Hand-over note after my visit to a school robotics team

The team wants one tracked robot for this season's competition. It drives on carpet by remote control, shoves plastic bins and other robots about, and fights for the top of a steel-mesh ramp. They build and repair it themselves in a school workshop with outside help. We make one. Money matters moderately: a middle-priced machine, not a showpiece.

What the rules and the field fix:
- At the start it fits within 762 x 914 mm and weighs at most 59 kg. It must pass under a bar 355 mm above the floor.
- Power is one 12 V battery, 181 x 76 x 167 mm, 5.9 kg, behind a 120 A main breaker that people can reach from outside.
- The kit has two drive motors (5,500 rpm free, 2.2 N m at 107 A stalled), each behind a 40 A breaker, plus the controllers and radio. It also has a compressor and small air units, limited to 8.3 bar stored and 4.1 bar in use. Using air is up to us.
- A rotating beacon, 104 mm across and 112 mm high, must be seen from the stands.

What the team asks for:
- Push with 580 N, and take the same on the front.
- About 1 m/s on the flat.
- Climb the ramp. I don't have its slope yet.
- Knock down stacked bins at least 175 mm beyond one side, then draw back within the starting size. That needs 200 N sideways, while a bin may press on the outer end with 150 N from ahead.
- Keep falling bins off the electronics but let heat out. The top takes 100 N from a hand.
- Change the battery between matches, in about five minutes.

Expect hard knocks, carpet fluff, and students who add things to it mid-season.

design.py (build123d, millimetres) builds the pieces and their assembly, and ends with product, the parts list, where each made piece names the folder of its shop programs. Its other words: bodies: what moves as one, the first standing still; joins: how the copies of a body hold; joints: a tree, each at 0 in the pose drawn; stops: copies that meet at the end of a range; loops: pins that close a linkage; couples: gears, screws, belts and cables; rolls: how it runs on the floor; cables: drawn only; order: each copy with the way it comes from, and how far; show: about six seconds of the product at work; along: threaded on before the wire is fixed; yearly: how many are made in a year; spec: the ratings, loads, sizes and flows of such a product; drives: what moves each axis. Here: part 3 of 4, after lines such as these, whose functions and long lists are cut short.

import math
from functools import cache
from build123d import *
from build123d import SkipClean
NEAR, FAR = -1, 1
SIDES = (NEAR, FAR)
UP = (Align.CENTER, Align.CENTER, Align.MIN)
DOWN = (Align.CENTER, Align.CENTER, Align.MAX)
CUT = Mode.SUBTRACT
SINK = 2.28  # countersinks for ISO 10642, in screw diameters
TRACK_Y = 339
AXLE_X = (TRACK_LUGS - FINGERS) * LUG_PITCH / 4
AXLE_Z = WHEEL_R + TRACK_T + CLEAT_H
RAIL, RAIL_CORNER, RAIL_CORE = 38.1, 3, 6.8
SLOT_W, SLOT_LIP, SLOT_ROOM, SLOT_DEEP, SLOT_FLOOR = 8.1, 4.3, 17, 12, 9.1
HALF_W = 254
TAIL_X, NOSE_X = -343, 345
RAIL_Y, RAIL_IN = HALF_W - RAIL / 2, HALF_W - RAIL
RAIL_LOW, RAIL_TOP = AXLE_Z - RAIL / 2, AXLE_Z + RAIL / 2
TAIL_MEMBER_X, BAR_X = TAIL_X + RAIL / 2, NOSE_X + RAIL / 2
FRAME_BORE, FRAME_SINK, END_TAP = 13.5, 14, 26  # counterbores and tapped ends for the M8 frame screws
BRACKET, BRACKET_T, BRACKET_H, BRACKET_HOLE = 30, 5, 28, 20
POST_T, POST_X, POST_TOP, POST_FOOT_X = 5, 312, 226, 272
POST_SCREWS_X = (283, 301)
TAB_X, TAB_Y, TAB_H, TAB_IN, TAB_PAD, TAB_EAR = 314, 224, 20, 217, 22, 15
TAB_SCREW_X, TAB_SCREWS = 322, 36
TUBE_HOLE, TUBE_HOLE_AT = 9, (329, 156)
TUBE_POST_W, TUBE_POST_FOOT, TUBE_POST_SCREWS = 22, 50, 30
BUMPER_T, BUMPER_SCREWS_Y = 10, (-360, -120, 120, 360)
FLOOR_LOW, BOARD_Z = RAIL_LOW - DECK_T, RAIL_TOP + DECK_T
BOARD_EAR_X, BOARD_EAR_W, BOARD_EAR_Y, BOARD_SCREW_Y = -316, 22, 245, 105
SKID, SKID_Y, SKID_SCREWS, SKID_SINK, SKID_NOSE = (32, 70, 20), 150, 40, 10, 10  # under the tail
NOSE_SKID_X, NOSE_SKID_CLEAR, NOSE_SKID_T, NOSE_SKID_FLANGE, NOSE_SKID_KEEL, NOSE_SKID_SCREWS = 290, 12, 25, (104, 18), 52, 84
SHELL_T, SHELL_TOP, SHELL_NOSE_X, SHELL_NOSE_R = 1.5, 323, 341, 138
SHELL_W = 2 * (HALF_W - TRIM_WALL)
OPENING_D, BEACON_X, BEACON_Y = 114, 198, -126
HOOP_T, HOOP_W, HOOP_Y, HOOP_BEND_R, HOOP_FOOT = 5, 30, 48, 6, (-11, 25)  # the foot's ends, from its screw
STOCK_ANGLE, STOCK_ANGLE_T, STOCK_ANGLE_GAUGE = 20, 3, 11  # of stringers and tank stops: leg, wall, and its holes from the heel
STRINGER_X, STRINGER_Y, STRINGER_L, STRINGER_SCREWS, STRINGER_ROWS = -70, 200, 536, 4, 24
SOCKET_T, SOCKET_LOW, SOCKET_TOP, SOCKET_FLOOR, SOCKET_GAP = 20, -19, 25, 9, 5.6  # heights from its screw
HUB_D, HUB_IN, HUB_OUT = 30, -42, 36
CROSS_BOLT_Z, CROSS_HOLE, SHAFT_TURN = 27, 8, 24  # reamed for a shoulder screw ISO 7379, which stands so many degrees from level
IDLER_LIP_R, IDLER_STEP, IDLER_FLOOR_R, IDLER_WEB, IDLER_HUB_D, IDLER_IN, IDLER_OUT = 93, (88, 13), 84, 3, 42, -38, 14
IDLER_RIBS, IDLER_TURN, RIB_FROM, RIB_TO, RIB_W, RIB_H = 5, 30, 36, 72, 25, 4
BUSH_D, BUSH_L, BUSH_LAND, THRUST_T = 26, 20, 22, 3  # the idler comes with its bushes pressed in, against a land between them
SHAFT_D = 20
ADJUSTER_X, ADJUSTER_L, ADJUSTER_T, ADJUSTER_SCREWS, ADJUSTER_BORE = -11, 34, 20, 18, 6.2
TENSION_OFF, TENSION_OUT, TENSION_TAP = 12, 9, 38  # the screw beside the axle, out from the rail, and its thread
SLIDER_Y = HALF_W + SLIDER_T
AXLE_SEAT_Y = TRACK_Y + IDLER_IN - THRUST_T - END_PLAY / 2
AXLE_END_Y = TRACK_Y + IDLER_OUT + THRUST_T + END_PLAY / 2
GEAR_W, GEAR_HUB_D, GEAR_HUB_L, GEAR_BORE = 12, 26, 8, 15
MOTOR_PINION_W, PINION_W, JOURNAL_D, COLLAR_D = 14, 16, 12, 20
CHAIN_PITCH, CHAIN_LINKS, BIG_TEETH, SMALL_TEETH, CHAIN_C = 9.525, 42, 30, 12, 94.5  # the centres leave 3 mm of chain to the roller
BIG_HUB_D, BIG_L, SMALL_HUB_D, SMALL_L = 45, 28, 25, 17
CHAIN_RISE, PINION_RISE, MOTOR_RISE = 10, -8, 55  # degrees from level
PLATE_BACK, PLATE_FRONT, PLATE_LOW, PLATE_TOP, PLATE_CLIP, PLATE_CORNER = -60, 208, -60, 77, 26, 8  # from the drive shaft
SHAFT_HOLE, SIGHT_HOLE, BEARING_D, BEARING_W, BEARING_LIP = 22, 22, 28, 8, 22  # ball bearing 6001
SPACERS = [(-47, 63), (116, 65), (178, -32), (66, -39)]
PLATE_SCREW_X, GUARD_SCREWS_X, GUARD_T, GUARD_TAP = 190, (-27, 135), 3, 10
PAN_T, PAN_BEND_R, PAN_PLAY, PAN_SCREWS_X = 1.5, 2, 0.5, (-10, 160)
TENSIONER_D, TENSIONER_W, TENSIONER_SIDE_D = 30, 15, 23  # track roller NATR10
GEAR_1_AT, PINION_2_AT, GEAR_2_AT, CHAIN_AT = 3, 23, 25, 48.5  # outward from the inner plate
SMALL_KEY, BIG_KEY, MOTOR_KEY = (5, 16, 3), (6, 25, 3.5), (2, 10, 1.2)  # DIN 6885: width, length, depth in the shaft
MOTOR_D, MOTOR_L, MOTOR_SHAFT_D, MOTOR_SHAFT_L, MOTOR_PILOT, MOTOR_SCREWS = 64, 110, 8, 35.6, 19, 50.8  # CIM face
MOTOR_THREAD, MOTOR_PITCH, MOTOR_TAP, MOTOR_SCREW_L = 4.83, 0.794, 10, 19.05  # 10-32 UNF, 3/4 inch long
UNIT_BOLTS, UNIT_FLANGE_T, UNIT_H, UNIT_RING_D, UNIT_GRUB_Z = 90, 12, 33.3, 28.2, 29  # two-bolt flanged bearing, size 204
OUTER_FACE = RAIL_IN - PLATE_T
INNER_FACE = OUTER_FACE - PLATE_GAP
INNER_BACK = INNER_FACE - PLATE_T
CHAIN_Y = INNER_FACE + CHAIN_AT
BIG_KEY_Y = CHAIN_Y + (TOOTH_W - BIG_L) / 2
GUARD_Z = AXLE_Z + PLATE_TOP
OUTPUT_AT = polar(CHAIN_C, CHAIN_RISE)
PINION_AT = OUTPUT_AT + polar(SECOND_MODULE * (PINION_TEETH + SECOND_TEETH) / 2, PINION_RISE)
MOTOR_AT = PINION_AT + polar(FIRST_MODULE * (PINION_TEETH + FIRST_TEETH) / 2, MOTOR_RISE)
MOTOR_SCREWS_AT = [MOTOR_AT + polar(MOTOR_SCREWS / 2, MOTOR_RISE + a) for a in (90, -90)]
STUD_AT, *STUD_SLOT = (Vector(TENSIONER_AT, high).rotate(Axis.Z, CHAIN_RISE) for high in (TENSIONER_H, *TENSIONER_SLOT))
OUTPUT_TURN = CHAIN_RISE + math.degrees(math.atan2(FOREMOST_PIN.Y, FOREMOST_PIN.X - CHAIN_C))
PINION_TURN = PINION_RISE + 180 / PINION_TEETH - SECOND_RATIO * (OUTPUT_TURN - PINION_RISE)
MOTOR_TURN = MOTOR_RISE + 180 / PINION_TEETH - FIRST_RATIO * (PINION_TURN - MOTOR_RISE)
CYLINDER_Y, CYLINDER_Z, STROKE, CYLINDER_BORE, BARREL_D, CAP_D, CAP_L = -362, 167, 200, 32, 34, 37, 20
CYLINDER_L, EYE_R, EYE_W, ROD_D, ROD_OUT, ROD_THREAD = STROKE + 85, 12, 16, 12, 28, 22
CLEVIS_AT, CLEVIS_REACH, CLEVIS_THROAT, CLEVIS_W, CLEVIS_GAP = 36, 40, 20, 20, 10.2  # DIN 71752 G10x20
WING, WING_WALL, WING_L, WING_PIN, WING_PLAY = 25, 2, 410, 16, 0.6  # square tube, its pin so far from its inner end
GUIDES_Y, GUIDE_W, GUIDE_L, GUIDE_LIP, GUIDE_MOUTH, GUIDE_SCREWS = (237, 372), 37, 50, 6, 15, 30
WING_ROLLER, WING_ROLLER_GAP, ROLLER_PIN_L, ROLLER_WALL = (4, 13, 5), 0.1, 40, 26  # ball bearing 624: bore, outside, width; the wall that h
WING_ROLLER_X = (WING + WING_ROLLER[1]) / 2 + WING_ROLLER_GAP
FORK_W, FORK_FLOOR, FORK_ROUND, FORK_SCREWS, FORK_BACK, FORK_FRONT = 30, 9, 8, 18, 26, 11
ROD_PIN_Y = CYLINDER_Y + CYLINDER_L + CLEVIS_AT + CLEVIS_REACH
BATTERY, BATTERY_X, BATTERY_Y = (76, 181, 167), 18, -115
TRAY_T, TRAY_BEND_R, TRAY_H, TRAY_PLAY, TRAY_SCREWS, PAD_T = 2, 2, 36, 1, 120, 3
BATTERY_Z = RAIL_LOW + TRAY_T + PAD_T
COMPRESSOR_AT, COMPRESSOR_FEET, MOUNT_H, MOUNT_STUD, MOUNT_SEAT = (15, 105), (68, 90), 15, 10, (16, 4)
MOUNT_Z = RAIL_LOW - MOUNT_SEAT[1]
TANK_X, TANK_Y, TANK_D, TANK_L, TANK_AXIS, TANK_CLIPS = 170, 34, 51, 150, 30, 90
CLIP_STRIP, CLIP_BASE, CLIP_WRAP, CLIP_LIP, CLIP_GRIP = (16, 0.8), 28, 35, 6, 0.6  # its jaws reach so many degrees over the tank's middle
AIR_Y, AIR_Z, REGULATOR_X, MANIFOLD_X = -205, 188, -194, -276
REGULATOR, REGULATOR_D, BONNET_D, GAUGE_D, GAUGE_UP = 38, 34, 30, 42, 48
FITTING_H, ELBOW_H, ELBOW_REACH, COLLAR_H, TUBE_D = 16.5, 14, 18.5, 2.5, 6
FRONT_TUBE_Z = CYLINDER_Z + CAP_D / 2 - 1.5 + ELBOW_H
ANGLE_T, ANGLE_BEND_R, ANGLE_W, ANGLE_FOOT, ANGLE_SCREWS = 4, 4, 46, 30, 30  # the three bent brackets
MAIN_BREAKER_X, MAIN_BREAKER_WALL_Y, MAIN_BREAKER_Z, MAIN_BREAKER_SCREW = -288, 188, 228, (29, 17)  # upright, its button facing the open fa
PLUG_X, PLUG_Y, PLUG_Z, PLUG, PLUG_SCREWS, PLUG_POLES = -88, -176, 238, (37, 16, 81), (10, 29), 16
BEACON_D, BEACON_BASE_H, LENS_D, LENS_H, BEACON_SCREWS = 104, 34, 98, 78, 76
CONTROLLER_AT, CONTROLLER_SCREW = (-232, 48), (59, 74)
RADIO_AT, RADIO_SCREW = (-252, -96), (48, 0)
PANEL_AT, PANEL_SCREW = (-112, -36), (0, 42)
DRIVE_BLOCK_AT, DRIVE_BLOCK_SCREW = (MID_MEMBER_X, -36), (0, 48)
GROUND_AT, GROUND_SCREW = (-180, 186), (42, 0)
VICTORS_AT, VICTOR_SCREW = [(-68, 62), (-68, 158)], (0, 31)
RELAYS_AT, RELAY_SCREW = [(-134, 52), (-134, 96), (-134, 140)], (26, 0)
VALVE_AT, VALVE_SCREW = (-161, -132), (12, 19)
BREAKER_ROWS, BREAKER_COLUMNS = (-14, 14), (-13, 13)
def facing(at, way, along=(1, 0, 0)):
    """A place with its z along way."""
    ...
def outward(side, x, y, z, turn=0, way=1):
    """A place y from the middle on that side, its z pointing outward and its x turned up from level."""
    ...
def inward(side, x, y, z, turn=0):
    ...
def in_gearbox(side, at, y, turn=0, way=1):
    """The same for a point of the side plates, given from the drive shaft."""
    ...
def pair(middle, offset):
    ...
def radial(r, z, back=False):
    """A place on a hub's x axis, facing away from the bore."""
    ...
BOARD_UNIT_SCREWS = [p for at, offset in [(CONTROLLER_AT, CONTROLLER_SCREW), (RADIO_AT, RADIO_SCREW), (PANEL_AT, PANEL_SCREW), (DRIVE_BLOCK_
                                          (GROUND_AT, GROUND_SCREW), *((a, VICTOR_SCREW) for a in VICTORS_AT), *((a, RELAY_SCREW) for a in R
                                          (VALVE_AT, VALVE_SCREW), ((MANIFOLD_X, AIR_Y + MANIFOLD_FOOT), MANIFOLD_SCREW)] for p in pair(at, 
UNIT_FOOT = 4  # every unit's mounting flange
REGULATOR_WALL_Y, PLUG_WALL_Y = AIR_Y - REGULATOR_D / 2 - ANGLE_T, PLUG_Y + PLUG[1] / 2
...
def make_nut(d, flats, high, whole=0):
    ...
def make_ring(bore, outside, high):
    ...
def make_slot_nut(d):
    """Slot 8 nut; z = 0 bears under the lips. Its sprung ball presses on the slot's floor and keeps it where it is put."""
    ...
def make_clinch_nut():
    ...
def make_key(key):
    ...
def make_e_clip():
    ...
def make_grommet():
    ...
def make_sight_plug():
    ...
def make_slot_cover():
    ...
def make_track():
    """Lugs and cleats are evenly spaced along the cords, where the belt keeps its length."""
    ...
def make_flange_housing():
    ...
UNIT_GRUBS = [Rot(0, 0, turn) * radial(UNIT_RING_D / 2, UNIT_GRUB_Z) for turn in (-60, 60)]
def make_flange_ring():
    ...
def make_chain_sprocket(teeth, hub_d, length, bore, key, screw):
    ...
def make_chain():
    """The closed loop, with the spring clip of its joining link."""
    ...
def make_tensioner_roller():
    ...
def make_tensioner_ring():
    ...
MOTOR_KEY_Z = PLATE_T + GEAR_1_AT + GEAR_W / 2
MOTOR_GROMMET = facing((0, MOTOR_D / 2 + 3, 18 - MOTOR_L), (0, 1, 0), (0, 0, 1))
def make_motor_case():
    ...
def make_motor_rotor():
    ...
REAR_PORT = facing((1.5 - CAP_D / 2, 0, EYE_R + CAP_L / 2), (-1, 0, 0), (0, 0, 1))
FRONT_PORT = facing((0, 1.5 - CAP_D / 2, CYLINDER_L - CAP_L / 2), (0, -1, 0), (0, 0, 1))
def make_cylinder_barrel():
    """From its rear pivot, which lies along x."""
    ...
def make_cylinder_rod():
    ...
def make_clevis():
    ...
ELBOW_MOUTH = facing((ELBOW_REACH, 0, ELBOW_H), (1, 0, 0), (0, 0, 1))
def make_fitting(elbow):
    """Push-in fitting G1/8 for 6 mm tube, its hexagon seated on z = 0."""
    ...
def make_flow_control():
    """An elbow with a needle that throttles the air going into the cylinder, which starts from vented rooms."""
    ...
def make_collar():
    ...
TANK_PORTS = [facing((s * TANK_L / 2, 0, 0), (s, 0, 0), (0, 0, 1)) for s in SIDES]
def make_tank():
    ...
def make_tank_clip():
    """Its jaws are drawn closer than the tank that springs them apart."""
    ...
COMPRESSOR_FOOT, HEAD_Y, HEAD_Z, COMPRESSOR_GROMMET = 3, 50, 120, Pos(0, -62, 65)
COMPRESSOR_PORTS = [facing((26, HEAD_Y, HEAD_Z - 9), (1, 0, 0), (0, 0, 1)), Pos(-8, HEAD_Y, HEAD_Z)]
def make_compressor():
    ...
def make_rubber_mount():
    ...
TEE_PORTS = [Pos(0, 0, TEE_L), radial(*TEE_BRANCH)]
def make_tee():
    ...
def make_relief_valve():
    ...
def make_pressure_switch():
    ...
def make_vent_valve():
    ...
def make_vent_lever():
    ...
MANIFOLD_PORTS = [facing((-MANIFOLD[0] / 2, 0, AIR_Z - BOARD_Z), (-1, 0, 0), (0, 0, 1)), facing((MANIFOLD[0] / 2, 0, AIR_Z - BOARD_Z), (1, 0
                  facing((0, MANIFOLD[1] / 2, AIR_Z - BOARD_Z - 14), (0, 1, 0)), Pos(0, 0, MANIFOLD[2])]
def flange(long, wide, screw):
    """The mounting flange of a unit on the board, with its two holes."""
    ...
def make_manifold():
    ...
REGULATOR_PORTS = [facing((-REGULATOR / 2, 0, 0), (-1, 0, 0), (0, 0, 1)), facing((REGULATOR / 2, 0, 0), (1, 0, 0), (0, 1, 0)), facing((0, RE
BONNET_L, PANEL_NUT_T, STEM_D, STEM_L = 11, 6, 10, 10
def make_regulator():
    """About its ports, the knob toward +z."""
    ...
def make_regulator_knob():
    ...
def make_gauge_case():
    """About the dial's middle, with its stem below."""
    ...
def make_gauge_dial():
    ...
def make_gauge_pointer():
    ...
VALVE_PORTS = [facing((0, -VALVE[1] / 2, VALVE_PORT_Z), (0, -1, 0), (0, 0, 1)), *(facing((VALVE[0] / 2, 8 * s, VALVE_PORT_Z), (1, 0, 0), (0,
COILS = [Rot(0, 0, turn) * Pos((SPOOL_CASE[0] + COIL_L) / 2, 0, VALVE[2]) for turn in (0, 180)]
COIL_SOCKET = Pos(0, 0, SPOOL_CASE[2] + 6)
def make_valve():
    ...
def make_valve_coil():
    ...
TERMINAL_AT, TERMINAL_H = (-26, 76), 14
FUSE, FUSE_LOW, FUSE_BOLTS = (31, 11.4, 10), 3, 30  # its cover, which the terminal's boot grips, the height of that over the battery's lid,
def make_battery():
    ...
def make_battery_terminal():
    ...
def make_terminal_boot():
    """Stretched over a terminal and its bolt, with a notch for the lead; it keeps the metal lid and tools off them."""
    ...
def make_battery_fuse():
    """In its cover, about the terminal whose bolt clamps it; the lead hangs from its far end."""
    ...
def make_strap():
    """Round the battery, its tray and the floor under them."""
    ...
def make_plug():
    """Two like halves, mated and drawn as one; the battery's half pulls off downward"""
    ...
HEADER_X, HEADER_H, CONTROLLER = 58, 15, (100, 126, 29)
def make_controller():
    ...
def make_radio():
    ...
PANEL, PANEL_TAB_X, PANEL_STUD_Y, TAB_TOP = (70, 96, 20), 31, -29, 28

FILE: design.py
def make_breaker_panel():
    with BuildPart() as panel:
        extrude(flange(*PANEL[:2], PANEL_SCREW), amount=UNIT_FOOT)
        Box(PANEL[0], PANEL[1] - 24, PANEL[2], align=UP)
        with Locations([(s * PANEL_TAB_X, y) for s in SIDES for y in BREAKER_ROWS]):
            Box(2, 6.3, TAB_TOP, align=UP)
        with Locations((0, PANEL_STUD_Y)):
            add(hexagon(9, PANEL[2], 4))
            Cylinder(2.5, TAB_TOP, align=UP)
        with Locations([(x, y, PANEL[2]) for x in BREAKER_COLUMNS for y in BREAKER_ROWS]):
            Box(14, 0.76, 7, align=DOWN, mode=CUT)  # spring contacts, which grip a 0.8 blade
    return panel.part


ATO, MAXI = ((20, 9, 22), (14, 6.5)), ((31, 11, 30), (24, 12))  # ISO 8820-3 sizes C and E: the case, and the span and length of the blades


def make_breaker(case, blades):
    with BuildPart() as breaker:
        Box(*case, align=UP)
        fillet(edges().filter_by(Axis.Z), 1.5)
        Box(blades[0], 0.8, blades[1], align=DOWN)
    return breaker.part


DRIVE_BLOCK, DRIVE_POSTS, DRIVE_POST_H = (38, 84, 24), (10, 33), 30


def make_drive_block():
    """Two MAXI ways with screw terminals; the two posts at -y stand on their common feed bar."""
    with BuildPart() as block:
        extrude(flange(DRIVE_BLOCK[0], DRIVE_BLOCK[1] + 22, DRIVE_BLOCK_SCREW), amount=UNIT_FOOT)
        Box(*DRIVE_BLOCK, align=UP)
        with GridLocations(2 * DRIVE_POSTS[0], 2 * DRIVE_POSTS[1], 2, 2):
            Cylinder(4.5, DRIVE_POST_H, align=UP)
        with Locations(pair((0, 0), (DRIVE_POSTS[0], 0))), Locations((0, 0, DRIVE_BLOCK[2])):
            Box(0.76, MAXI[1][0], MAXI[1][1] + 0.5, align=DOWN, mode=CUT)
    return block.part


MAIN_CASE, STUD_H, MAIN_STUDS = (46, 44, 24), 36, (16, -12)


def make_main_breaker():
    with BuildPart() as breaker:
        extrude(flange(74, 48, MAIN_BREAKER_SCREW), amount=UNIT_FOOT)
        Box(*MAIN_CASE, align=UP)
        chamfer(edges().group_by(Axis.Z)[-1], 2)
        with Locations([(s * MAIN_STUDS[0], MAIN_STUDS[1]) for s in SIDES]):
            add(hexagon(11, MAIN_CASE[2], 5))
            Cylinder(3.2, STUD_H, align=UP)
    return breaker.part


def make_stud_boot():
    """Stretched over a stud of the main breaker and its nut, with a notch for the lead."""
    high = STUD_H - MAIN_CASE[2]
    with BuildPart() as boot:
        Cylinder(9, high + 2, align=UP)
        fillet(edges().group_by(Axis.Z)[-1], 1.5)
        Cylinder(6, high, align=UP, mode=CUT)
        with Locations((0, -9, 4)):
            Box(9, 12, high - 3, align=UP, mode=CUT)
    return boot.part


def make_breaker_button():
    with BuildPart() as button:
        with Locations((0, 10, MAIN_CASE[2])):
            Cylinder(5, 7, align=UP)
            Box(26, 5, 4, align=UP)
    return button.part


GROUND_POSTS, GROUND_H, GROUND_STUD = [(x, y) for y in (-7, 7) for x in (-12, 1, 14, 27)], 22, (-26, 0)


def make_ground_block():
    with BuildPart() as block:
        extrude(flange(96, 28, GROUND_SCREW), amount=UNIT_FOOT)
        Box(70, 28, 16, align=UP)
        with Locations(GROUND_POSTS):
            Cylinder(3.5, GROUND_H, align=UP)
        with Locations(GROUND_STUD):
            add(hexagon(11, 16, 5))
            Cylinder(3.2, TAB_TOP, align=UP)
    return block.part


VICTOR_POSTS, VICTOR_POST_H, VICTOR_SOCKET, FAN, FAN_Z = (28, 8), 20, (-28, -23), (40, 16), 27


def make_speed_controller():
    with BuildPart() as victor:
        extrude(flange(68, 72, VICTOR_SCREW), amount=UNIT_FOOT)
        Box(44, 52, FAN_Z, align=UP)
        Box(68, 34, 14, align=UP)
        with GridLocations(2 * VICTOR_POSTS[0], 2 * VICTOR_POSTS[1], 2, 2):
            Cylinder(4, VICTOR_POST_H, align=UP)
        with Locations(VICTOR_SOCKET):
            Box(5, 9, HEADER_H, align=UP)
    return victor.part


def make_fan():
    with BuildPart() as fan:
        with BuildSketch(Plane.XY.offset(FAN_Z)):
            RectangleRounded(FAN[0], FAN[0], 3)
        extrude(amount=FAN[1])
        with BuildSketch(Plane.XY.offset(FAN_Z + 2)):
            Circle(FAN[0] / 2 - 1.5)
            Circle(10, mode=CUT)
            with PolarLocations(13, 7):
                Rectangle(10, 1.2, rotation=30, mode=CUT)
        extrude(amount=FAN[1], mode=CUT)
    return fan.part


RELAY_TABS, RELAY_H, RELAY_SOCKET = (16, 10), 22, (0, -12)


def make_relay():
    with BuildPart() as relay:
        extrude(flange(62, 38, RELAY_SCREW), amount=UNIT_FOOT)
        Box(42, 38, RELAY_H, align=UP)
        chamfer(edges().group_by(Axis.Z)[-1], 1.5)
        with GridLocations(2 * RELAY_TABS[0], 2 * RELAY_TABS[1], 2, 2):
            Box(2, 6.3, TAB_TOP, align=UP)
        with Locations((0, 8, RELAY_H)):  # its 20 A fuse
            Box(5, 18, 10, align=UP)
        with Locations(RELAY_SOCKET):
            Box(9, 5, TAB_TOP, align=UP)
    return relay.part


BEACON_GROMMET = facing((-BEACON_D / 2 - 3, 0, 14), (-1, 0, 0), (0, 1, 0))


def make_beacon_base():
    with BuildPart() as base:
        Cylinder(BEACON_D / 2, BEACON_BASE_H, align=UP)
        chamfer(edges().group_by(Axis.Z)[-1], 2.5)
        with Locations(BEACON_GROMMET):
            Box(14, 10, 6, align=DOWN)
        Cylinder(5, BEACON_BASE_H + 34, align=UP)
        with Locations((0, 0, BEACON_BASE_H + 36)):  # lamp
            Sphere(12)
        with BuildSketch(Plane.XY.offset(BEACON_BASE_H)):  # its mirror
            Circle(34)
            Circle(33, mode=CUT)
            Rectangle(30, 70, align=(Align.MAX, Align.CENTER), mode=CUT)
            with Locations((-30, 0)):
                Rectangle(10, 70, align=(Align.MAX, Align.CENTER), mode=CUT)
        extrude(amount=54)
        with Locations(pair((0, 0), (0, BEACON_SCREWS / 2))):
            Cylinder(4 / 2, 10, align=UP, mode=CUT)
    return base.part


def make_beacon_lens():
    with BuildPart() as lens:
        for wall, mode in ((0, Mode.ADD), (2.5, CUT)):
            with BuildSketch(Plane.XZ):
                Polygon((0, 0), (LENS_D / 2 - wall, 0), (LENS_D / 2 - 3 - wall, LENS_H - wall), (0, LENS_H - wall))
                fillet(vertices().group_by(Axis.Y)[-1].sort_by(Axis.X)[-1], 22 - wall)
            revolve(axis=Axis.Z, mode=mode)
    return lens.part


# ---------------------------------------------------------------- Where the units stand
def on_board(at):
    return Pos(*at, BOARD_Z)


def under(at, z):
    return facing((*at, z), (0, 0, -1))


def along_y(at, z, way=1, sense=1):
    """A slot nut's place in a slot that runs across the robot."""
    return facing((*at, z), (0, 0, way), (0, sense, 0))


CYLINDER = facing((BAR_X, CYLINDER_Y, CYLINDER_Z), (0, 1, 0))
WING_PLACE = facing((BAR_X, ROD_PIN_Y, CYLINDER_Z), (1, 0, 0), (0, 1, 0))
REGULATOR_PLACE = outward(NEAR, REGULATOR_X, -AIR_Y, AIR_Z)
MANIFOLD_PLACE, VALVE_PLACE = on_board((MANIFOLD_X, AIR_Y)), on_board(VALVE_AT)
COMPRESSOR_PLACE = Pos(*COMPRESSOR_AT, MOUNT_Z + MOUNT_H)
TEE_PLACE = COMPRESSOR_PLACE * COMPRESSOR_PORTS[0]
GAUGES = [REGULATOR_PLACE * Pos(0, GAUGE_UP), outward(FAR, *(TEE_PLACE * TEE_PORTS[1] * Pos(0, 0, GAUGE_UP - REGULATOR / 2)).position, 180)]  # working and stored pressure
MAIN_BREAKER_PLACE = outward(FAR, MAIN_BREAKER_X, MAIN_BREAKER_WALL_Y + ANGLE_T, MAIN_BREAKER_Z)
TANKS = [Pos(TANK_X, s * TANK_Y, RAIL_LOW + TANK_AXIS) for s in SIDES]
BATTERY_PLACE, PLUG_PLACE = Pos(BATTERY_X, BATTERY_Y, BATTERY_Z), Pos(PLUG_X, PLUG_Y, PLUG_Z)
BEACON = Pos(BEACON_X, BEACON_Y, GUARD_Z + GUARD_T)
MOTORS = [in_gearbox(s, MOTOR_AT, INNER_BACK, MOTOR_RISE + 90 + 90 * s) for s in SIDES]
UNIT_RINGS = [place for s in SIDES for place in (outward(s, AXLE_X, HALF_W, AXLE_Z, 90), inward(s, AXLE_X, INNER_BACK, AXLE_Z, 90))]
FITTINGS = [*(tank * TANK_PORTS[1] for tank in TANKS), TEE_PLACE * TEE_PORTS[0], *(MANIFOLD_PLACE * p for p in MANIFOLD_PORTS[1:3]),
            REGULATOR_PLACE * REGULATOR_PORTS[0], *(VALVE_PLACE * p for p in VALVE_PORTS[1:])]
ELBOWS = [*(tank * TANK_PORTS[0] for tank in TANKS), REGULATOR_PLACE * REGULATOR_PORTS[1], VALVE_PLACE * VALVE_PORTS[0]]
FLOW_CONTROLS = [CYLINDER * REAR_PORT, CYLINDER * FRONT_PORT]
BREAKERS = [on_board(PANEL_AT) * Pos(x, y, PANEL[2]) for x in BREAKER_COLUMNS for y in BREAKER_ROWS]
DRIVE_BREAKERS = [on_board(DRIVE_BLOCK_AT) * Pos(s * DRIVE_POSTS[0], 0, DRIVE_BLOCK[2]) * Rot(0, 0, 90) for s in SIDES]
PINS = [facing((BAR_X + grip / 2, y, CYLINDER_Z), (-1, 0, 0), (0, 0, -1)) for grip, y in ((FORK_W, CYLINDER_Y), (WING, ROD_PIN_Y))]
TUBE_POST = facing((NOSE_X - POST_T / 2, 0, AXLE_Z), (1, 0, 0), (0, 1, 0))
GUIDE_PLACES = [Pos(BAR_X, y, RAIL_TOP) * Rot(0, 0, turn) for y, turn in zip(GUIDES_Y, (0, 180))]  # rollers ahead of the wing in the inner one, behind it in the outer one
NUT_Y, FLUSH = HALF_W - SLOT_LIP, (SINK - 2.24) / 2

# Slot nuts, profile by profile
RAIL_NUTS = [place for s in SIDES for place in (
    *(outward(s, x, NUT_Y, AXLE_Z, turn) for x, turn in ((ADJUSTER_X - ADJUSTER_SCREWS / 2, 180), (ADJUSTER_X + ADJUSTER_SCREWS / 2, 0), (POST_SCREWS_X[0], 180), (POST_SCREWS_X[1], 0), (NOSE_X - BRACKET_HOLE, 0))),
    Pos(BOARD_EAR_X, s * RAIL_Y, RAIL_TOP - SLOT_LIP),
    *(under(at, RAIL_LOW + SLOT_LIP) * Rot(0, 0, 180) for at in FLOOR_SCREWS + NOSE_SKID_SCREWS_AT if at[1] == s * RAIL_Y))]
MEMBER_NUTS = [*(along_y(at, RAIL_LOW + SLOT_LIP, -1) for at in SKID_SCREWS_AT + MID_SCREWS), *(along_y(at, RAIL_TOP - SLOT_LIP) for at in MID_SCREWS),
               *(facing((TAIL_X + SLOT_LIP, s * HOOP_Y, AXLE_Z), (-1, 0, 0), (0, s, 0)) for s in SIDES)]
BAR_NUTS = [*(along_y(at, RAIL_LOW + SLOT_LIP, -1) for at in BAR_SCREWS),
            *(along_y((BAR_X, y), RAIL_TOP - SLOT_LIP, 1, sense) for y, sense in zip(FORK_SCREWS_Y + GUIDE_SCREWS_Y, (-1, 1, -1, 1, -1, -1))),
            *(facing((NOSE_X + SLOT_LIP, s * y, AXLE_Z), (-1, 0, 0), (0, s, 0)) for y in (HALF_W + BRACKET_HOLE, HOOP_Y, TUBE_POST_SCREWS / 2) for s in SIDES),
            *(facing((NOSE_X + RAIL - SLOT_LIP, y, AXLE_Z), (1, 0, 0), (0, 1, 0)) for y in BUMPER_SCREWS_Y)]

if __name__ == "__main__":
    rail, member, bar, bracket, post = make_side_rail(), make_cross_member(), make_nose_bar(), make_corner_bracket(), make_corner_post()
    hoop, skid, cover, track, chain = make_hoop(), make_skid(), make_slot_cover(), make_track(), make_chain()
    sprocket, hub, drive_shaft, idler, axle = make_sprocket_wheel(), make_sprocket_hub(), make_drive_shaft(), make_idler_wheel(), make_idler_axle()
    slider, block, spacer, stud, guard = make_slider(), make_adjuster_block(), make_spacer(), make_tensioner_stud(), make_gear_cover()
    motor, rotor, pinion, gear, pinion_shaft, output_shaft = make_motor_case(), make_motor_rotor(), make_motor_pinion(), make_gear_wheel(), make_pinion_shaft(), make_output_shaft()
    big, small = make_chain_sprocket(BIG_TEETH, BIG_HUB_D, BIG_L, SHAFT_D, BIG_KEY, 6), make_chain_sprocket(SMALL_TEETH, SMALL_HUB_D, SMALL_L, GEAR_BORE, SMALL_KEY, 4)
    housing, unit_ring, small_key, big_key, motor_key = make_flange_housing(), make_flange_ring(), make_key(SMALL_KEY), make_key(BIG_KEY), make_key(MOTOR_KEY)
    clinch, e_clip, motor_gear, roller, roller_ring = make_clinch_nut(), make_e_clip(), make_motor_gear_wheel(), make_tensioner_roller(), make_tensioner_ring()
    socket, sleeve, pan, sight_plug, cross_bolt = make_hoop_socket(), make_rail_sleeve(), make_gear_pan(), make_sight_plug(), make_shoulder_screw()
    nose_skid, stringer, tank_stop, guide, grommet = make_nose_skid(), make_stringer(), make_tank_stop(), make_wing_guide(), make_grommet()
    flow_control, boot, stud_boot, coil = make_flow_control(), make_terminal_boot(), make_stud_boot(), make_valve_coil()
    gauge, dial, pointer, drive_breaker = make_gauge_case(), make_gauge_dial(), make_gauge_pointer(), make_breaker(*MAXI)
    fitting, elbow, collar, tank, tank_clip, mount = make_fitting(False), make_fitting(True), make_collar(), make_tank(), make_tank_clip(), make_rubber_mount()
    victor, fan, relay, breaker, terminal = make_speed_controller(), make_fan(), make_relay(), make_breaker(*ATO), make_battery_terminal()
    cap, button, sunk, bolt, grub = (lambda d, length, kind=kind: make_screw(kind, d, length) for kind in ("ISO4762", "ISO7380", "ISO10642", "ISO4017", "ISO4026"))
    washer, lock_nut, thin_nut = (lambda d: make_ring(*WASHER[d])), (lambda d: make_nut(d, *LOCK_NUT[d])), (lambda d: make_nut(d, *THIN_NUT[d]))
    nut_6, nut_8 = make_slot_nut(6), make_slot_nut(8)

    wheels = [outward(s, AXLE_X, TRACK_Y, AXLE_Z, SHAFT_TURN) for s in SIDES]
    shafts = [outward(s, AXLE_X, 0, AXLE_Z, SHAFT_TURN) for s in SIDES]
    bigs = [inward(s, AXLE_X, CHAIN_Y, AXLE_Z, SHAFT_TURN) for s in SIDES]
    smalls = [in_gearbox(s, OUTPUT_AT, CHAIN_Y, OUTPUT_TURN) for s in SIDES]
    units = [place for s in SIDES for place in (outward(s, AXLE_X, HALF_W, AXLE_Z), inward(s, AXLE_X, INNER_BACK, AXLE_Z))]
    unit_bolts = [unit * Pos(a * UNIT_BOLTS / 2, 0, UNIT_FLANGE_T) for unit in units for a in SIDES]
    bearings = [in_gearbox(s, at, y, way=way) for s in SIDES for y, way in ((OUTER_FACE, 1), (INNER_FACE, -1)) for at in (OUTPUT_AT, PINION_AT)]
    outputs = [in_gearbox(s, OUTPUT_AT, INNER_FACE, OUTPUT_TURN) for s in SIDES]
    pinions = [in_gearbox(s, PINION_AT, INNER_FACE, PINION_TURN) for s in SIDES]
    rotors = [in_gearbox(s, MOTOR_AT, INNER_BACK, MOTOR_TURN) for s in SIDES]
    gears = [place for output, shaft in zip(outputs, pinions) for place in (output * Pos(0, 0, COLLAR_AT) * Rot(180, 0, 0), shaft * Pos(0, 0, GEAR_1_AT))]
    gear_keys = [shaft * radial(GEAR_BORE / 2 - SMALL_KEY[2], z) for both in zip(outputs, pinions) for shaft, zs in zip(both, (OUTPUT_SHAFT_KEYS, PINION_SHAFT_KEYS)) for z in zs]
    studs = [in_gearbox(s, STUD_AT, OUTER_FACE, way=-1) for s in SIDES]
    idlers = [outward(s, -AXLE_X, TRACK_Y, AXLE_Z, IDLER_TURN) for s in SIDES]
    blocks = [outward(s, ADJUSTER_X, HALF_W, AXLE_Z) for s in SIDES]
    tensions = [b * facing((ADJUSTER_L / 2, TENSION_OFF, TENSION_OUT), (1, 0, 0), (0, 0, 1)) for b in blocks]
    brackets = [facing((NOSE_X, s * HALF_W, AXLE_Z), (0, 0, -s), (-1, 0, 0)) for s in SIDES]
    pans = [Pos(AXLE_X, s * PAN_Y, AXLE_Z) for s in SIDES]
    decks = [*(under(at, FLOOR_LOW) for at in FLOOR_SCREWS), *(on_board(at) for at in BOARD_SCREWS)]
    skid_seats = [*(under(at, FLOOR_LOW - SKID[2] + SKID_SINK) for at in SKID_SCREWS_AT), *(under(at, RAIL_LOW - NOSE_SKID_FLANGE[1]) for at in NOSE_SKID_SCREWS_AT)]
    breaker_screws = [MAIN_BREAKER_PLACE * Pos(*at) for at in pair((0, 0), MAIN_BREAKER_SCREW)]
    stringer_screws = [Pos(STRINGER_MIDDLE + x, s * STRINGER_Y, SHELL_TOP - SHELL_T / 2) for s in SIDES for x in STRINGER_HOLES]
    terminals = [BATTERY_PLACE * Pos(TERMINAL_AT[0], s * TERMINAL_AT[1], BATTERY[2]) for s in SIDES]
    mount_seats = [*(under(at, FLOOR_LOW) for at in MOUNTS_AT), *(Pos(*at, MOUNT_Z + MOUNT_H + COMPRESSOR_FOOT) for at in MOUNTS_AT)]
    shell_screws = [Pos(0, y, 0) * place for place, across in ((TAIL_SCREW, HOOP_Y), (NOSE_SCREW, HOOP_Y), (NOSE_SCREW, TAB_Y)) for y in (-across, across)]

    assembly = Compound(children=[
        *[outward(s, 0, RAIL_Y, AXLE_Z) * rail for s in SIDES],  # Side rail
        *[Pos(x, 0, AXLE_Z) * Rot(0, 0, 90) * member for x in RAIL_SCREWS],  # Cross member
        facing((BAR_X, 0, AXLE_Z), (1, 0, 0), (0, 1, 0)) * bar,  # Nose bar-1
        *[outward(s, x, HALF_W - FRAME_SINK, AXLE_Z) * cap(8, 45) for s in SIDES for x in RAIL_SCREWS],  # Frame screw
        *[facing((NOSE_X + RAIL - FRAME_SINK, s * RAIL_Y, AXLE_Z), (1, 0, 0), (0, 1, 0)) * cap(8, 45) for s in SIDES],  # Frame screw
        facing((NOSE_X + RAIL, 0, AXLE_Z), (1, 0, 0), (0, 1, 0)) * make_bumper(),  # Bumper-1
        *[facing((NOSE_X + RAIL + BUMPER_T - 6 * FLUSH, y, AXLE_Z), (1, 0, 0), (0, 1, 0)) * sunk(6, 20) for y in BUMPER_SCREWS_Y],  # Bumper screw
        *[outward(s, TAIL_X, HALF_W, AXLE_Z) * cover for s in SIDES],  # Slot cover
        *[b * bracket for b in brackets],  # Corner bracket
        *[b * place * button(6, 16) for b in brackets for place in (facing((BRACKET_HOLE, BRACKET_T, 0), (0, 1, 0)), facing((BRACKET_T, BRACKET_HOLE, 0), (1, 0, 0), (0, 1, 0)))],  # Bracket screw
        *[place * nut_6 for place in RAIL_NUTS + MEMBER_NUTS + BAR_NUTS],  # Slot nut
        *[place * nut_8 for s in SIDES for place in (*(outward(s, x, NUT_Y, AXLE_Z) for x in CLAMP_BOLTS_X), inward(s, AXLE_X + PLATE_SCREW_X, RAIL_IN + SLOT_LIP, AXLE_Z))],  # Large slot nut

        inward(NEAR, AXLE_X, OUTER_FACE, AXLE_Z) * make_side_plate(True, -1),  # Near outer plate-1
        inward(FAR, AXLE_X, OUTER_FACE, AXLE_Z) * make_side_plate(True, 1),  # Far outer plate-1
        outward(NEAR, AXLE_X, INNER_FACE, AXLE_Z) * make_side_plate(False, 1),  # Near inner plate-1
        outward(FAR, AXLE_X, INNER_FACE, AXLE_Z) * make_side_plate(False, -1),  # Far inner plate-1
        *[inward(s, AXLE_X + PLATE_SCREW_X, OUTER_FACE, AXLE_Z) * cap(8, 20) for s in SIDES],  # Plate screw
        *[in_gearbox(s, at, INNER_FACE) * spacer for s in SIDES for at in SPACERS],  # Spacer
        *[in_gearbox(s, at, y, way=way) * cap(6, 20) for s in SIDES for y, way in ((RAIL_IN, 1), (INNER_BACK, -1)) for at in SPACERS],  # Spacer screw
        *[unit * housing for unit in units],  # Flanged bearing
        *[place * unit_ring for place in UNIT_RINGS],  # Flanged bearing ring
        *[place * seat * Pos(0, 0, 5 - (UNIT_RING_D - DRIVE_D) / 2) * grub(6, 5) for place in UNIT_RINGS for seat in UNIT_GRUBS],  # Bearing set screw
        *[inward(s, AXLE_X + a * UNIT_BOLTS / 2, OUTER_FACE, AXLE_Z) * bolt(10, 80) for s in SIDES for a in SIDES],  # Rail bolt
        *[outward(s, AXLE_X + a * UNIT_BOLTS / 2, INNER_FACE, AXLE_Z) * bolt(10, 40) for s in SIDES for a in SIDES],  # Bearing bolt
        *[outward(s, AXLE_X + a * UNIT_BOLTS / 2, RAIL_IN, AXLE_Z) * sleeve for s in SIDES for a in SIDES],  # Rail sleeve
        *[place * washer(10) for place in unit_bolts],  # Bearing washer
        *[place * Pos(0, 0, WASHER[10][2]) * lock_nut(10) for place in unit_bolts],  # Bearing nut
        *[place * make_ring(17.7, BEARING_D, BEARING_W) for place in bearings],  # Ball bearing
        *[place * make_ring(JOURNAL_D, 17.1, BEARING_W) for place in bearings],  # Ball bearing ring
        *[place * motor for place in MOTORS],  # Motor
        *[place * rotor for place in rotors],  # Motor rotor
        *[in_gearbox(s, at, INNER_FACE) * cap(MOTOR_THREAD, MOTOR_SCREW_L) for s in SIDES for at in MOTOR_SCREWS_AT],  # Motor screw
        *[place * radial(MOTOR_SHAFT_D / 2 - MOTOR_KEY[2], MOTOR_KEY_Z) * motor_key for place in rotors],  # Motor key
        *[place * Pos(0, 0, MOTOR_KEY_Z - MOTOR_PINION_W / 2) * pinion for place in rotors],  # Motor pinion
        *[place * Pos(0, 0, MOTOR_KEY_Z + (s * (MOTOR_PINION_W + PUSH_ON_T) - PUSH_ON_T) / 2) * make_ring(MOTOR_SHAFT_D - 0.04, PUSH_ON_D, PUSH_ON_T) for place in rotors for s in SIDES],  # Pinion clip
        *[place * pinion_shaft for place in pinions],  # Pinion shaft
        *[place * output_shaft for place in outputs],  # Output shaft
        *[place * gear for place in gears[::2]],  # Gear wheel
        *[place * motor_gear for place in gears[1::2]],  # Motor gear wheel
        *[place * small_key for place in gear_keys],  # Gear key
        *[place * radial(SEAT_D / 2 + 5, GEAR_W + GEAR_HUB_L / 2, back=True) * grub(4, 5) for place in gears],  # Set screw
        *[place * radial(SEAT_D / 2 + 5, SMALL_L / 2, back=True) * grub(4, 5) for place in smalls],  # Set screw
        *[place * small for place in smalls],  # Small chain sprocket
        *[place * big for place in bigs],  # Large chain sprocket
        *[place * radial(SHAFT_D / 2 + 12, BIG_L / 2, back=True) * grub(6, 12) for place in bigs],  # Large set screw
        *[outward(NEAR, AXLE_X, -s * CHAIN_Y, AXLE_Z, CHAIN_RISE) * chain for s in SIDES],  # Chain
        *[place * stud for place in studs],  # Tensioner stud
        *[place * Pos(0, 0, STUD_HEXAGON + TENSIONER_W / 2) * roller for place in studs],  # Tensioner roller
        *[place * Pos(0, 0, STUD_HEXAGON + TENSIONER_W / 2) * roller_ring for place in studs],  # Tensioner ring
        *[place * Pos(0, 0, STUD_HEXAGON + STUD_PIN[0][1]) * e_clip for place in studs],  # E-clip
        *[in_gearbox(s, STUD_AT, RAIL_IN) * washer(10) for s in SIDES],  # Tensioner washer
        *[in_gearbox(s, STUD_AT, RAIL_IN + WASHER[10][2]) * lock_nut(10) for s in SIDES],  # Tensioner nut
        *[facing((0, 0, GUARD_Z + GUARD_T / 2), (0, 0, s)) * guard for s in SIDES],  # Gear cover
        *[Pos(x, s * y, GUARD_Z + GUARD_T) * button(4, 12) for s in SIDES for x, y in GUARD_SCREWS],  # Cover screw
        *[place * pan for place in pans],  # Gear pan
        *[place * under(at, PLATE_LOW - PAN_T) * button(4, 10) for place in pans for at in PAN_SCREWS],  # Pan screw
        *[in_gearbox(s, MOTOR_AT, RAIL_IN) * sight_plug for s in SIDES],  # Sight plug

        *[place * drive_shaft for place in shafts],  # Drive shaft
        *[place * radial(SHAFT_D / 2 - BIG_KEY[2], BIG_KEY_Y) * big_key for place in shafts],  # Drive key
        *[w * sprocket for w in wheels],  # Sprocket wheel
        *[w * hub for w in wheels],  # Sprocket hub
        *[w * radial(HUB_D / 2, CROSS_BOLT_Z) * Rot(180, 0, 0) * cross_bolt for w in wheels],  # Cross bolt
        *[w * radial(HUB_D / 2, CROSS_BOLT_Z) * lock_nut(6) for w in wheels],  # Cross bolt nut
        *[outward(s, -AXLE_X, HALF_W, AXLE_Z) * slider for s in SIDES],  # Slider
        *[outward(s, -AXLE_X, SLIDER_Y, AXLE_Z) * axle for s in SIDES],  # Idler axle
        *[outward(s, x, SLIDER_Y, AXLE_Z) * washer(8) for s in SIDES for x in CLAMP_BOLTS_X],  # Clamp washer
        *[outward(s, x, SLIDER_Y + WASHER[8][2], AXLE_Z) * bolt(8, 30) for s in SIDES for x in CLAMP_BOLTS_X],  # Clamp bolt
        *[b * block for b in blocks],  # Adjuster block
        *[b * Pos(a * ADJUSTER_SCREWS / 2, 0, ADJUSTER_T) * cap(6, 30) for b in blocks for a in SIDES],  # Block screw
        *[t * bolt(6, 80) for t in tensions],  # Tension screw
        *[t * Pos(0, 0, -ADJUSTER_L - 0.1 - k * THIN_NUT[6][1]) * thin_nut(6) for t in tensions for k in (1, 2)],  # Jam nut
        *[w * idler for w in idlers],  # Idler wheel
        *[w * Pos(0, 0, z) * make_ring(SHAFT_D, BUSH_D, BUSH_L) for w in idlers for z in (IDLER_IN, IDLER_OUT - BUSH_L)],  # Idler bush
        *[outward(s, -AXLE_X, y, AXLE_Z) * washer(20) for s in SIDES for y in (AXLE_SEAT_Y, AXLE_END_Y - THRUST_T)],  # Thrust washer
        *[outward(s, -AXLE_X, AXLE_END_Y, AXLE_Z) * make_ring(*LARGE_WASHER) for s in SIDES],  # Axle washer
        *[outward(s, -AXLE_X, AXLE_END_Y + LARGE_WASHER[2], AXLE_Z) * button(10, 20) for s in SIDES],  # Axle screw
        *[outward(NEAR, 0, -s * TRACK_Y, AXLE_Z) * track for s in SIDES],  # Track

        Pos(0, 0, FLOOR_LOW) * make_floor(),  # Floor-1
        *[under(at, FLOOR_LOW) * skid for at in SKIDS_AT],  # Skid
        *[outward(NEAR, NOSE_SKID_X, -s * RAIL_Y, RAIL_LOW) * nose_skid for s in SIDES],  # Nose skid
        *[place * washer(6) for place in skid_seats],  # Skid washer
        *[place * Pos(0, 0, WASHER[6][2]) * cap(6, 30) for place in skid_seats],  # Skid screw
        Pos(0, 0, RAIL_TOP) * make_electronics_board(),  # Electronics board-1
        *[place * washer(6) for place in decks],  # Deck washer
        *[place * Pos(0, 0, WASHER[6][2]) * button(6, 20) for place in decks],  # Deck screw
        Pos(BATTERY_X, BATTERY_Y, RAIL_LOW) * make_battery_tray(),  # Battery tray-1
        *[Pos(*at, RAIL_LOW + TRAY_T) * button(4, 10) for at in TRAY_SCREWS_AT],  # Tray screw
        Pos(BATTERY_X, BATTERY_Y, RAIL_LOW + TRAY_T) * make_battery_pad(),  # Battery pad-1
        BATTERY_PLACE * make_battery(),  # Battery-1
        *[place * terminal for place in terminals],  # Battery terminal
        *[place * boot for place in terminals],  # Terminal boot
        terminals[0] * make_battery_fuse(),  # Battery fuse-1
        BATTERY_PLACE * make_strap(),  # Battery strap-1
        *[on_board(at) * Pos(0, 0, UNIT_FOOT) * button(4, 12) for at in BOARD_UNIT_SCREWS],  # Unit screw
        on_board(CONTROLLER_AT) * make_controller(),  # Robot controller-1
        on_board(RADIO_AT) * make_radio(),  # Radio-1
        on_board(PANEL_AT) * make_breaker_panel(),  # Breaker panel-1
        *[place * breaker for place in BREAKERS],  # Branch breaker
        on_board(DRIVE_BLOCK_AT) * make_drive_block(),  # Drive breaker block-1
        *[place * drive_breaker for place in DRIVE_BREAKERS],  # Drive breaker
        MAIN_BREAKER_PLACE * make_main_breaker(),  # Main breaker-1
        MAIN_BREAKER_PLACE * make_breaker_button(),  # Main breaker button-1
        *[MAIN_BREAKER_PLACE * Pos(s * MAIN_STUDS[0], MAIN_STUDS[1], MAIN_CASE[2]) * stud_boot for s in SIDES],  # Stud boot
        *[place * Pos(0, 0, UNIT_FOOT) * button(4, 12) for place in breaker_screws],  # Breaker screw
        on_board(GROUND_AT) * make_ground_block(),  # Ground block-1
        *[on_board(at) * victor for at in VICTORS_AT],  # Speed controller
        *[on_board(at) * fan for at in VICTORS_AT],  # Speed controller fan
        *[on_board(at) * relay for at in RELAYS_AT],  # Relay module
        on_board((PLUG_X, PLUG_WALL_Y)) * make_plug_bracket(),  # Plug bracket-1
        on_board((REGULATOR_X, REGULATOR_WALL_Y)) * make_regulator_bracket(),  # Regulator bracket-1
        on_board((MAIN_BREAKER_X, MAIN_BREAKER_WALL_Y)) * make_breaker_bracket(),  # Breaker bracket-1
        *[on_board(at) * Pos(0, 0, ANGLE_T) * button(4, 12) for at in BOARD_ANGLE_SCREWS],  # Angle screw
        PLUG_PLACE * make_plug(),  # Battery plug-1
        *[PLUG_PLACE * facing((0, -PLUG[1] / 2, z), (0, -1, 0)) * button(4, 22) for z in PLUG_SCREWS],  # Plug screw
        *[PLUG_PLACE * facing((0, PLUG[1] / 2 + ANGLE_T, z), (0, 1, 0)) * clinch for z in PLUG_SCREWS],  # Clinch nut
        *[place * Pos(0, 0, -ANGLE_T) * Rot(180, 0, 0) * clinch for place in breaker_screws],  # Clinch nut
        BEACON * make_beacon_base(),  # Beacon-1
        BEACON * Pos(0, 0, BEACON_BASE_H) * make_beacon_lens(),  # Beacon lens-1
        *[under(at, GUARD_Z) * button(4, 12) for at in pair((BEACON_X, BEACON_Y), (0, BEACON_SCREWS / 2))],  # Beacon screw

        COMPRESSOR_PLACE * make_compressor(),  # Compressor-1
        *[Pos(*at, MOUNT_Z) * mount for at in MOUNTS_AT],  # Rubber mount
        *[place * washer(4) for place in mount_seats],  # Mount washer
        *[place * Pos(0, 0, WASHER[4][2]) * lock_nut(4) for place in mount_seats],  # Mount nut
        COMPRESSOR_PLACE * COMPRESSOR_PORTS[1] * make_relief_valve(),  # Relief valve-1
        TEE_PLACE * make_tee(),  # Tee-1
        *[place * tank for place in TANKS],  # Air tank
        *[Pos(*at, RAIL_LOW) * tank_clip for at in CLIPS_AT],  # Tank clip
        *[Pos(*at, RAIL_LOW + CLIP_STRIP[1]) * button(4, 8) for at in CLIPS_AT],  # Clip screw
        *[facing((TANK_X + a * TANK_STOP_X, 0, RAIL_LOW), (0, 0, 1), (0, -a, 0)) * tank_stop for a in SIDES],  # Tank stop
        *[Pos(*at, RAIL_LOW + STOCK_ANGLE_T) * button(4, 10) for at in TANK_STOP_SCREWS_AT],  # Stop screw
        MANIFOLD_PLACE * make_manifold(),  # Manifold-1
        MANIFOLD_PLACE * MANIFOLD_PORTS[3] * make_pressure_switch(),  # Pressure switch-1
        MANIFOLD_PLACE * MANIFOLD_PORTS[0] * Rot(0, 0, 180) * make_vent_valve(),  # Vent valve-1
        MANIFOLD_PLACE * MANIFOLD_PORTS[0] * Rot(0, 0, 180) * make_vent_lever(),  # Vent valve lever-1
        REGULATOR_PLACE * make_regulator(),  # Regulator-1
        REGULATOR_PLACE * Pos(0, 0, REGULATOR_D / 2 + ANGLE_T) * make_ring(BONNET_D, 44, PANEL_NUT_T),  # Regulator nut-1
        REGULATOR_PLACE * Pos(0, 0, REGULATOR_D / 2 + BONNET_L) * make_regulator_knob(),  # Regulator knob-1

        *[place * gauge for place in GAUGES],  # Gauge
        *[place * dial for place in GAUGES],  # Gauge dial
        *[place * pointer for place in GAUGES],  # Gauge pointer
        VALVE_PLACE * make_valve(),  # Solenoid valve-1
        *[VALVE_PLACE * place * coil for place in COILS],  # Solenoid coil
        *[place * fitting for place in FITTINGS],  # Fitting
        *[place * Pos(0, 0, FITTING_H) * collar for place in FITTINGS],  # Fitting collar
        *[place * elbow for place in ELBOWS],  # Elbow
        *[place * ELBOW_MOUTH * collar for place in ELBOWS],  # Elbow collar
        *[place * flow_control for place in FLOW_CONTROLS],  # Flow control
        *[place * ELBOW_MOUTH * collar for place in FLOW_CONTROLS],  # Flow control collar

        Pos(BAR_X, CYLINDER_Y, RAIL_TOP) * make_cylinder_fork(),  # Cylinder fork-1
        *[Pos(BAR_X, y, RAIL_TOP + FORK_FLOOR - 6 * FLUSH) * sunk(6, 20) for y in FORK_SCREWS_Y],  # Fork screw
        CYLINDER * make_cylinder_barrel(),  # Air cylinder-1
        CYLINDER * make_cylinder_rod(),  # Air cylinder rod-1
        CYLINDER * Pos(0, 0, CYLINDER_L + CLEVIS_AT - THIN_NUT[10][1]) * thin_nut(10),  # Rod nut-1
        CYLINDER * Pos(0, 0, CYLINDER_L + CLEVIS_AT) * make_clevis(),  # Clevis-1
        WING_PLACE * make_wing(),  # Wing-1
        outward(FAR, BAR_X, ROD_PIN_Y - WING_PIN + WING_L, CYLINDER_Z) * make_wing_plug(),  # Wing plug-1
        *[place * guide for place in GUIDE_PLACES],  # Wing guide
        *[place * Pos(WING_ROLLER_X, 0, PIN_Z + z) * make_ring(*WING_ROLLER) for place in GUIDE_PLACES for z in (-WING_ROLLER[2], 0)],  # Wing roller
        *[place * Pos(WING_ROLLER_X, 0, (GUIDE_H - ROLLER_PIN_L) / 2) * make_roller_pin() for place in GUIDE_PLACES],  # Roller pin
        *[Pos(BAR_X, y, RAIL_TOP + GUIDE_FLOOR - 6 * FLUSH) * sunk(6, 20) for y in GUIDE_SCREWS_Y],  # Guide screw
        PINS[0] * make_pin(FORK_W),  # Fork pin-1
        PINS[1] * make_pin(WING),  # Clevis pin-1
        *[place * Pos(0, 0, grip + 0.2) * e_clip for place, grip in zip(PINS, (FORK_W, WING))],  # E-clip

        *[Pos(0, s * HOOP_Y, 0) * hoop for s in SIDES],  # Hoop
        *[facing((TAIL_X - HOOP_T, s * HOOP_Y, AXLE_Z), (-1, 0, 0), (0, 1, 0)) * button(6, 16) for s in SIDES],  # Hoop screw
        *[Pos(NOSE_X - SOCKET_BACK, s * HOOP_Y, AXLE_Z) * socket for s in SIDES],  # Hoop socket
        *[facing((NOSE_X - SOCKET_T, s * HOOP_Y, AXLE_Z), (-1, 0, 0), (0, 1, 0)) * cap(6, 30) for s in SIDES],  # Socket screw
        *[place * Pos(0, 0, -SHELL_T / 2 - HOOP_T) * Rot(180, 0, 0) * clinch for place in shell_screws[:4]],  # Clinch nut
        *[facing((STRINGER_MIDDLE, s * (STRINGER_Y + STOCK_ANGLE_GAUGE), SHELL_TOP - SHELL_T), (0, 0, -1), (s, 0, 0)) * stringer for s in SIDES],  # Stringer
        *[place * Pos(0, 0, -SHELL_T / 2 - STOCK_ANGLE_T) * Rot(180, 0, 0) * clinch for place in stringer_screws],  # Clinch nut
        Pos(0, 0, 0) * make_shell(),  # Shell-1
        *[place * Pos(0, 0, SHELL_T / 2) * button(4, 10) for place in shell_screws + stringer_screws],  # Shell screw
        Pos(0, -SHELL_W / 2, 0) * make_side_trim(NEAR),  # Near trim-1
        Pos(0, SHELL_W / 2, 0) * make_side_trim(FAR),  # Far trim-1
        on_shell(0) * Rot(90, 0, 0) * Rot(0, 0, 180) * make_tail_trim(),  # Tail trim-1
        *[outward(NEAR, 0, -s * (HALF_W + POST_T / 2), 0) * post for s in SIDES],  # Corner post
        *[outward(s, x, HALF_W + POST_T, AXLE_Z) * button(6, 16) for s in SIDES for x in POST_SCREWS_X],  # Post screw
        TUBE_POST * make_tube_post(),  # Tube post-1
        *[TUBE_POST * Pos(s * TUBE_POST_SCREWS / 2, 0, -POST_T / 2) * Rot(180, 0, 0) * button(6, 16) for s in SIDES],  # Post screw
        *[place * grommet for place in (outward(NEAR, TUBE_HOLE_AT[0], HALF_W + POST_T / 2, TUBE_HOLE_AT[1]), TUBE_POST * Pos(0, FRONT_TUBE_Z - AXLE_Z))],  # Grommet
        Pos(TAB_SCREW_X, -HALF_W, TAB_Z) * make_shell_tab(-1),  # Shell tab-1
        Pos(TAB_SCREW_X, HALF_W, TAB_Z) * make_shell_tab(1),  # Far shell tab-1
        *[outward(s, TAB_SCREW_X, HALF_W + POST_T, TAB_Z + z) * button(5, 16) for s in SIDES for z in (0, TAB_SCREWS)],  # Tab screw
    ])


# ---------------------------------------------------------------- Cables and air tubes
RED, BLACK, WHITE, BLUE, GREY, PALE = "#c0201c rubber", "black rubber", "#e6e2da rubber", "#2f6fb5 rubber", "#77746e rubber", "#b9b5a5 plastic"
MAINS_D, DRIVE_WIRE_D, BRANCH_D, LEAD_D, SERIAL_D = 7.5, 4.5, 3, 2.2, 5  # 6, 10, 14 and 18 AWG; the radio's lead


def cable(d, finish, *corners, on_barrel=0):
    """A run through its corners, each rounded as widely as the straights allow; its last points may ride on the cylinder."""
    points = [Vector(c) for c in corners]
    runs = [q - p for p, q in zip(points, points[1:])]
    turns = [0, *(math.tan(math.radians(a.get_angle(b)) / 2) for a, b in zip(runs, runs[1:])), 0]
    room = [run.length / (a + b or 1) for run, a, b in zip(runs, turns, turns[1:])]
    through = [(points[0], runs[0])]
    for k in range(1, len(runs)):
        leg = turns[k] * min(room[k - 1], room[k], 12 * d)
        through += [(points[k] - runs[k - 1].normalized() * leg, runs[k - 1]), (points[k] + runs[k].normalized() * leg, runs[k])]
    through.append((points[-1], runs[-1]))
    through = [here for k, here in enumerate(through) if k in (0, len(through) - 1) or min((here[0] - p).length for p in (through[k - 1][0], points[-1])) > 2]
    return {"d": d, "finish": finish, "through": [["barrel" if len(through) - k <= on_barrel else "frame", list(p), list(way.normalized())] for k, (p, way) in enumerate(through)]}


def pin(unit, at, high):
    """A terminal of a unit on the board."""
    return Vector(unit[0] + at[0], unit[1] + at[1], BOARD_Z + high)


def rise(terminal, z):
    return terminal, Vector(terminal.X, terminal.Y, z)


def drop(terminal, z):
    return rise(terminal, z)[::-1]


def arch(d, finish, start, end, z, *via):
    return cable(d, finish, *rise(start, z), *((x, y, z) for x, y in via), *drop(end, z))


def out_of(mouth, straight):
    return mouth.position, (mouth * Pos(0, 0, straight)).position


def into(mouth, straight):
    return out_of(mouth, straight)[::-1]


BATTERY_PLUS, BATTERY_MINUS = ((BATTERY_PLACE * Pos(TERMINAL_AT[0] - reach, s * TERMINAL_AT[1], BATTERY[2] + high)).position
                               for s, reach, high in ((NEAR, FUSE_BOLTS, FUSE_LOW), (FAR, 7, TERMINAL_H - 5)))  # plus is taken from under the fuse
PLUG_IN, PLUG_OUT = ([Vector(PLUG_X - s * PLUG_POLES / 2, PLUG_Y, PLUG_Z + end * (PLUG[2] / 2 - 2)) for s in SIDES] for end in SIDES)
MAIN_IN, MAIN_OUT = ((MAIN_BREAKER_PLACE * Pos(s * MAIN_STUDS[0], MAIN_STUDS[1] - 3.2, STUD_H - 3.5)).position for s in SIDES)
DRIVE_FEED, DRIVE_FUSED = ([pin(DRIVE_BLOCK_AT, (s * DRIVE_POSTS[0], end * DRIVE_POSTS[1]), DRIVE_POST_H) for s in SIDES] for end in SIDES)
COIL_PINS = [[(VALVE_PLACE * place * COIL_SOCKET * Pos(4 * s, 0)).position for s in SIDES] for place in COILS]
FUSED = [pin(PANEL_AT, (s * PANEL_TAB_X, y), TAB_TOP) for s in SIDES for y in BREAKER_ROWS]
GROUNDS = [pin(GROUND_AT, at, GROUND_H) for at in GROUND_POSTS]
VICTOR_IN, VICTOR_OUT = ([[pin(at, (end * VICTOR_POSTS[0], s * VICTOR_POSTS[1]), VICTOR_POST_H) for s in SIDES] for at in VICTORS_AT] for end in SIDES)
RELAY_IN, RELAY_OUT = ([[pin(at, (end * RELAY_TABS[0], s * RELAY_TABS[1]), TAB_TOP) for s in SIDES] for at in RELAYS_AT] for end in SIDES)
MOUTHS = [place * Pos(0, 0, FITTING_H) for place in FITTINGS]
ELBOW_MOUTHS = [place * ELBOW_MOUTH for place in ELBOWS + FLOW_CONTROLS]


def header(at, along=0):
    return pin(CONTROLLER_AT, (at[0], at[1] + along), HEADER_H)


def lead(grommet, pole, straight):
    """The way of one of two leads into a grommet."""
    return into(grommet * Pos(4 * pole, 0), straight)


# One rail: 12 V from the 18 Ah battery, through its 200 A fuse, the SB50 plug and the 120 A main breaker, on 6 AWG. Every live stud ahead of the breaker wears a boot.
# That breaker is the stop. It cuts both motors, and the valve springs to its centre, where it shuts off the air and vents both ends of the cylinder: the wing stays where it is, without force.
# Near and far motor, 107 A stalled: each its 40 A MAXI breaker and Victor 884, on 10 AWG and screw terminals; PWM outputs 1 and 2. They have no brake and no encoder.
# The fan of each Victor is fed inside it. The controller drops its outputs when the radio link or the field's enable is lost.
# Solenoid valve 0.25 A, beacon 1.8 A and compressor 11 A: each its 20 A breaker and relay module, on relay outputs 1 to 3. Each coil of the valve lies between one output of its relay and ground.
# Controller 0.5 A: its own 20 A breaker; it feeds the radio through the serial lead. Pressure switch: switch input 1.
# Air: compressor, second gauge, both tanks and the manifold at 7.5 bar, relieved at 8.3; regulator, first gauge, valve and cylinder at 4.1 bar. The flow controls hold the piston to 200 mm/s.
# Leads end in crimped lugs or plugs and are tied in bundles every 100 mm; lugs, plugs and ties are left out, and a three-wire lead is one cable
CABLES = [
    cable(MAINS_D, RED, BATTERY_PLUS, (-40, -216, 172), *drop(PLUG_IN[0], 172)),
    cable(MAINS_D, BLACK, BATTERY_MINUS, BATTERY_MINUS + Vector(-27, 0), (-42, -120, 255), (-34, -176, 160), *drop(PLUG_IN[1], 160)),
    cable(MAINS_D, RED, *rise(PLUG_OUT[0], 313), (-120, -80, 290), (-304, 120, 284), *drop(MAIN_IN, 284)),
    cable(MAINS_D, BLACK, *rise(PLUG_OUT[1], 313), (-160, -100, 280), (-215, 10, 236), *drop(pin(GROUND_AT, GROUND_STUD, TAB_TOP), 230)),
    cable(MAINS_D, RED, *rise(MAIN_OUT, 284), (-272, 140, 284), (-90, -20, 262), *drop(DRIVE_FEED[1], 240)),
    arch(MAINS_D, RED, DRIVE_FEED[0], pin(PANEL_AT, (0, PANEL_STUD_Y), TAB_TOP), 212),

    arch(DRIVE_WIRE_D, RED, DRIVE_FUSED[0], VICTOR_IN[0][0], 208),
    arch(DRIVE_WIRE_D, RED, DRIVE_FUSED[1], VICTOR_IN[1][0], 226),
    arch(DRIVE_WIRE_D, BLACK, GROUNDS[3], VICTOR_IN[0][1], 203, (-119, 117)),
    arch(DRIVE_WIRE_D, BLACK, GROUNDS[7], VICTOR_IN[1][1], 196),
    cable(DRIVE_WIRE_D, RED, *rise(VICTOR_OUT[0][0], 204), (30, 0, 204), (150, -30, 208), *lead(MOTORS[0] * MOTOR_GROMMET, 1, 24)),
    cable(DRIVE_WIRE_D, BLACK, *rise(VICTOR_OUT[0][1], 204), (30, 10, 204), (150, -20, 208), *lead(MOTORS[0] * MOTOR_GROMMET, -1, 24)),
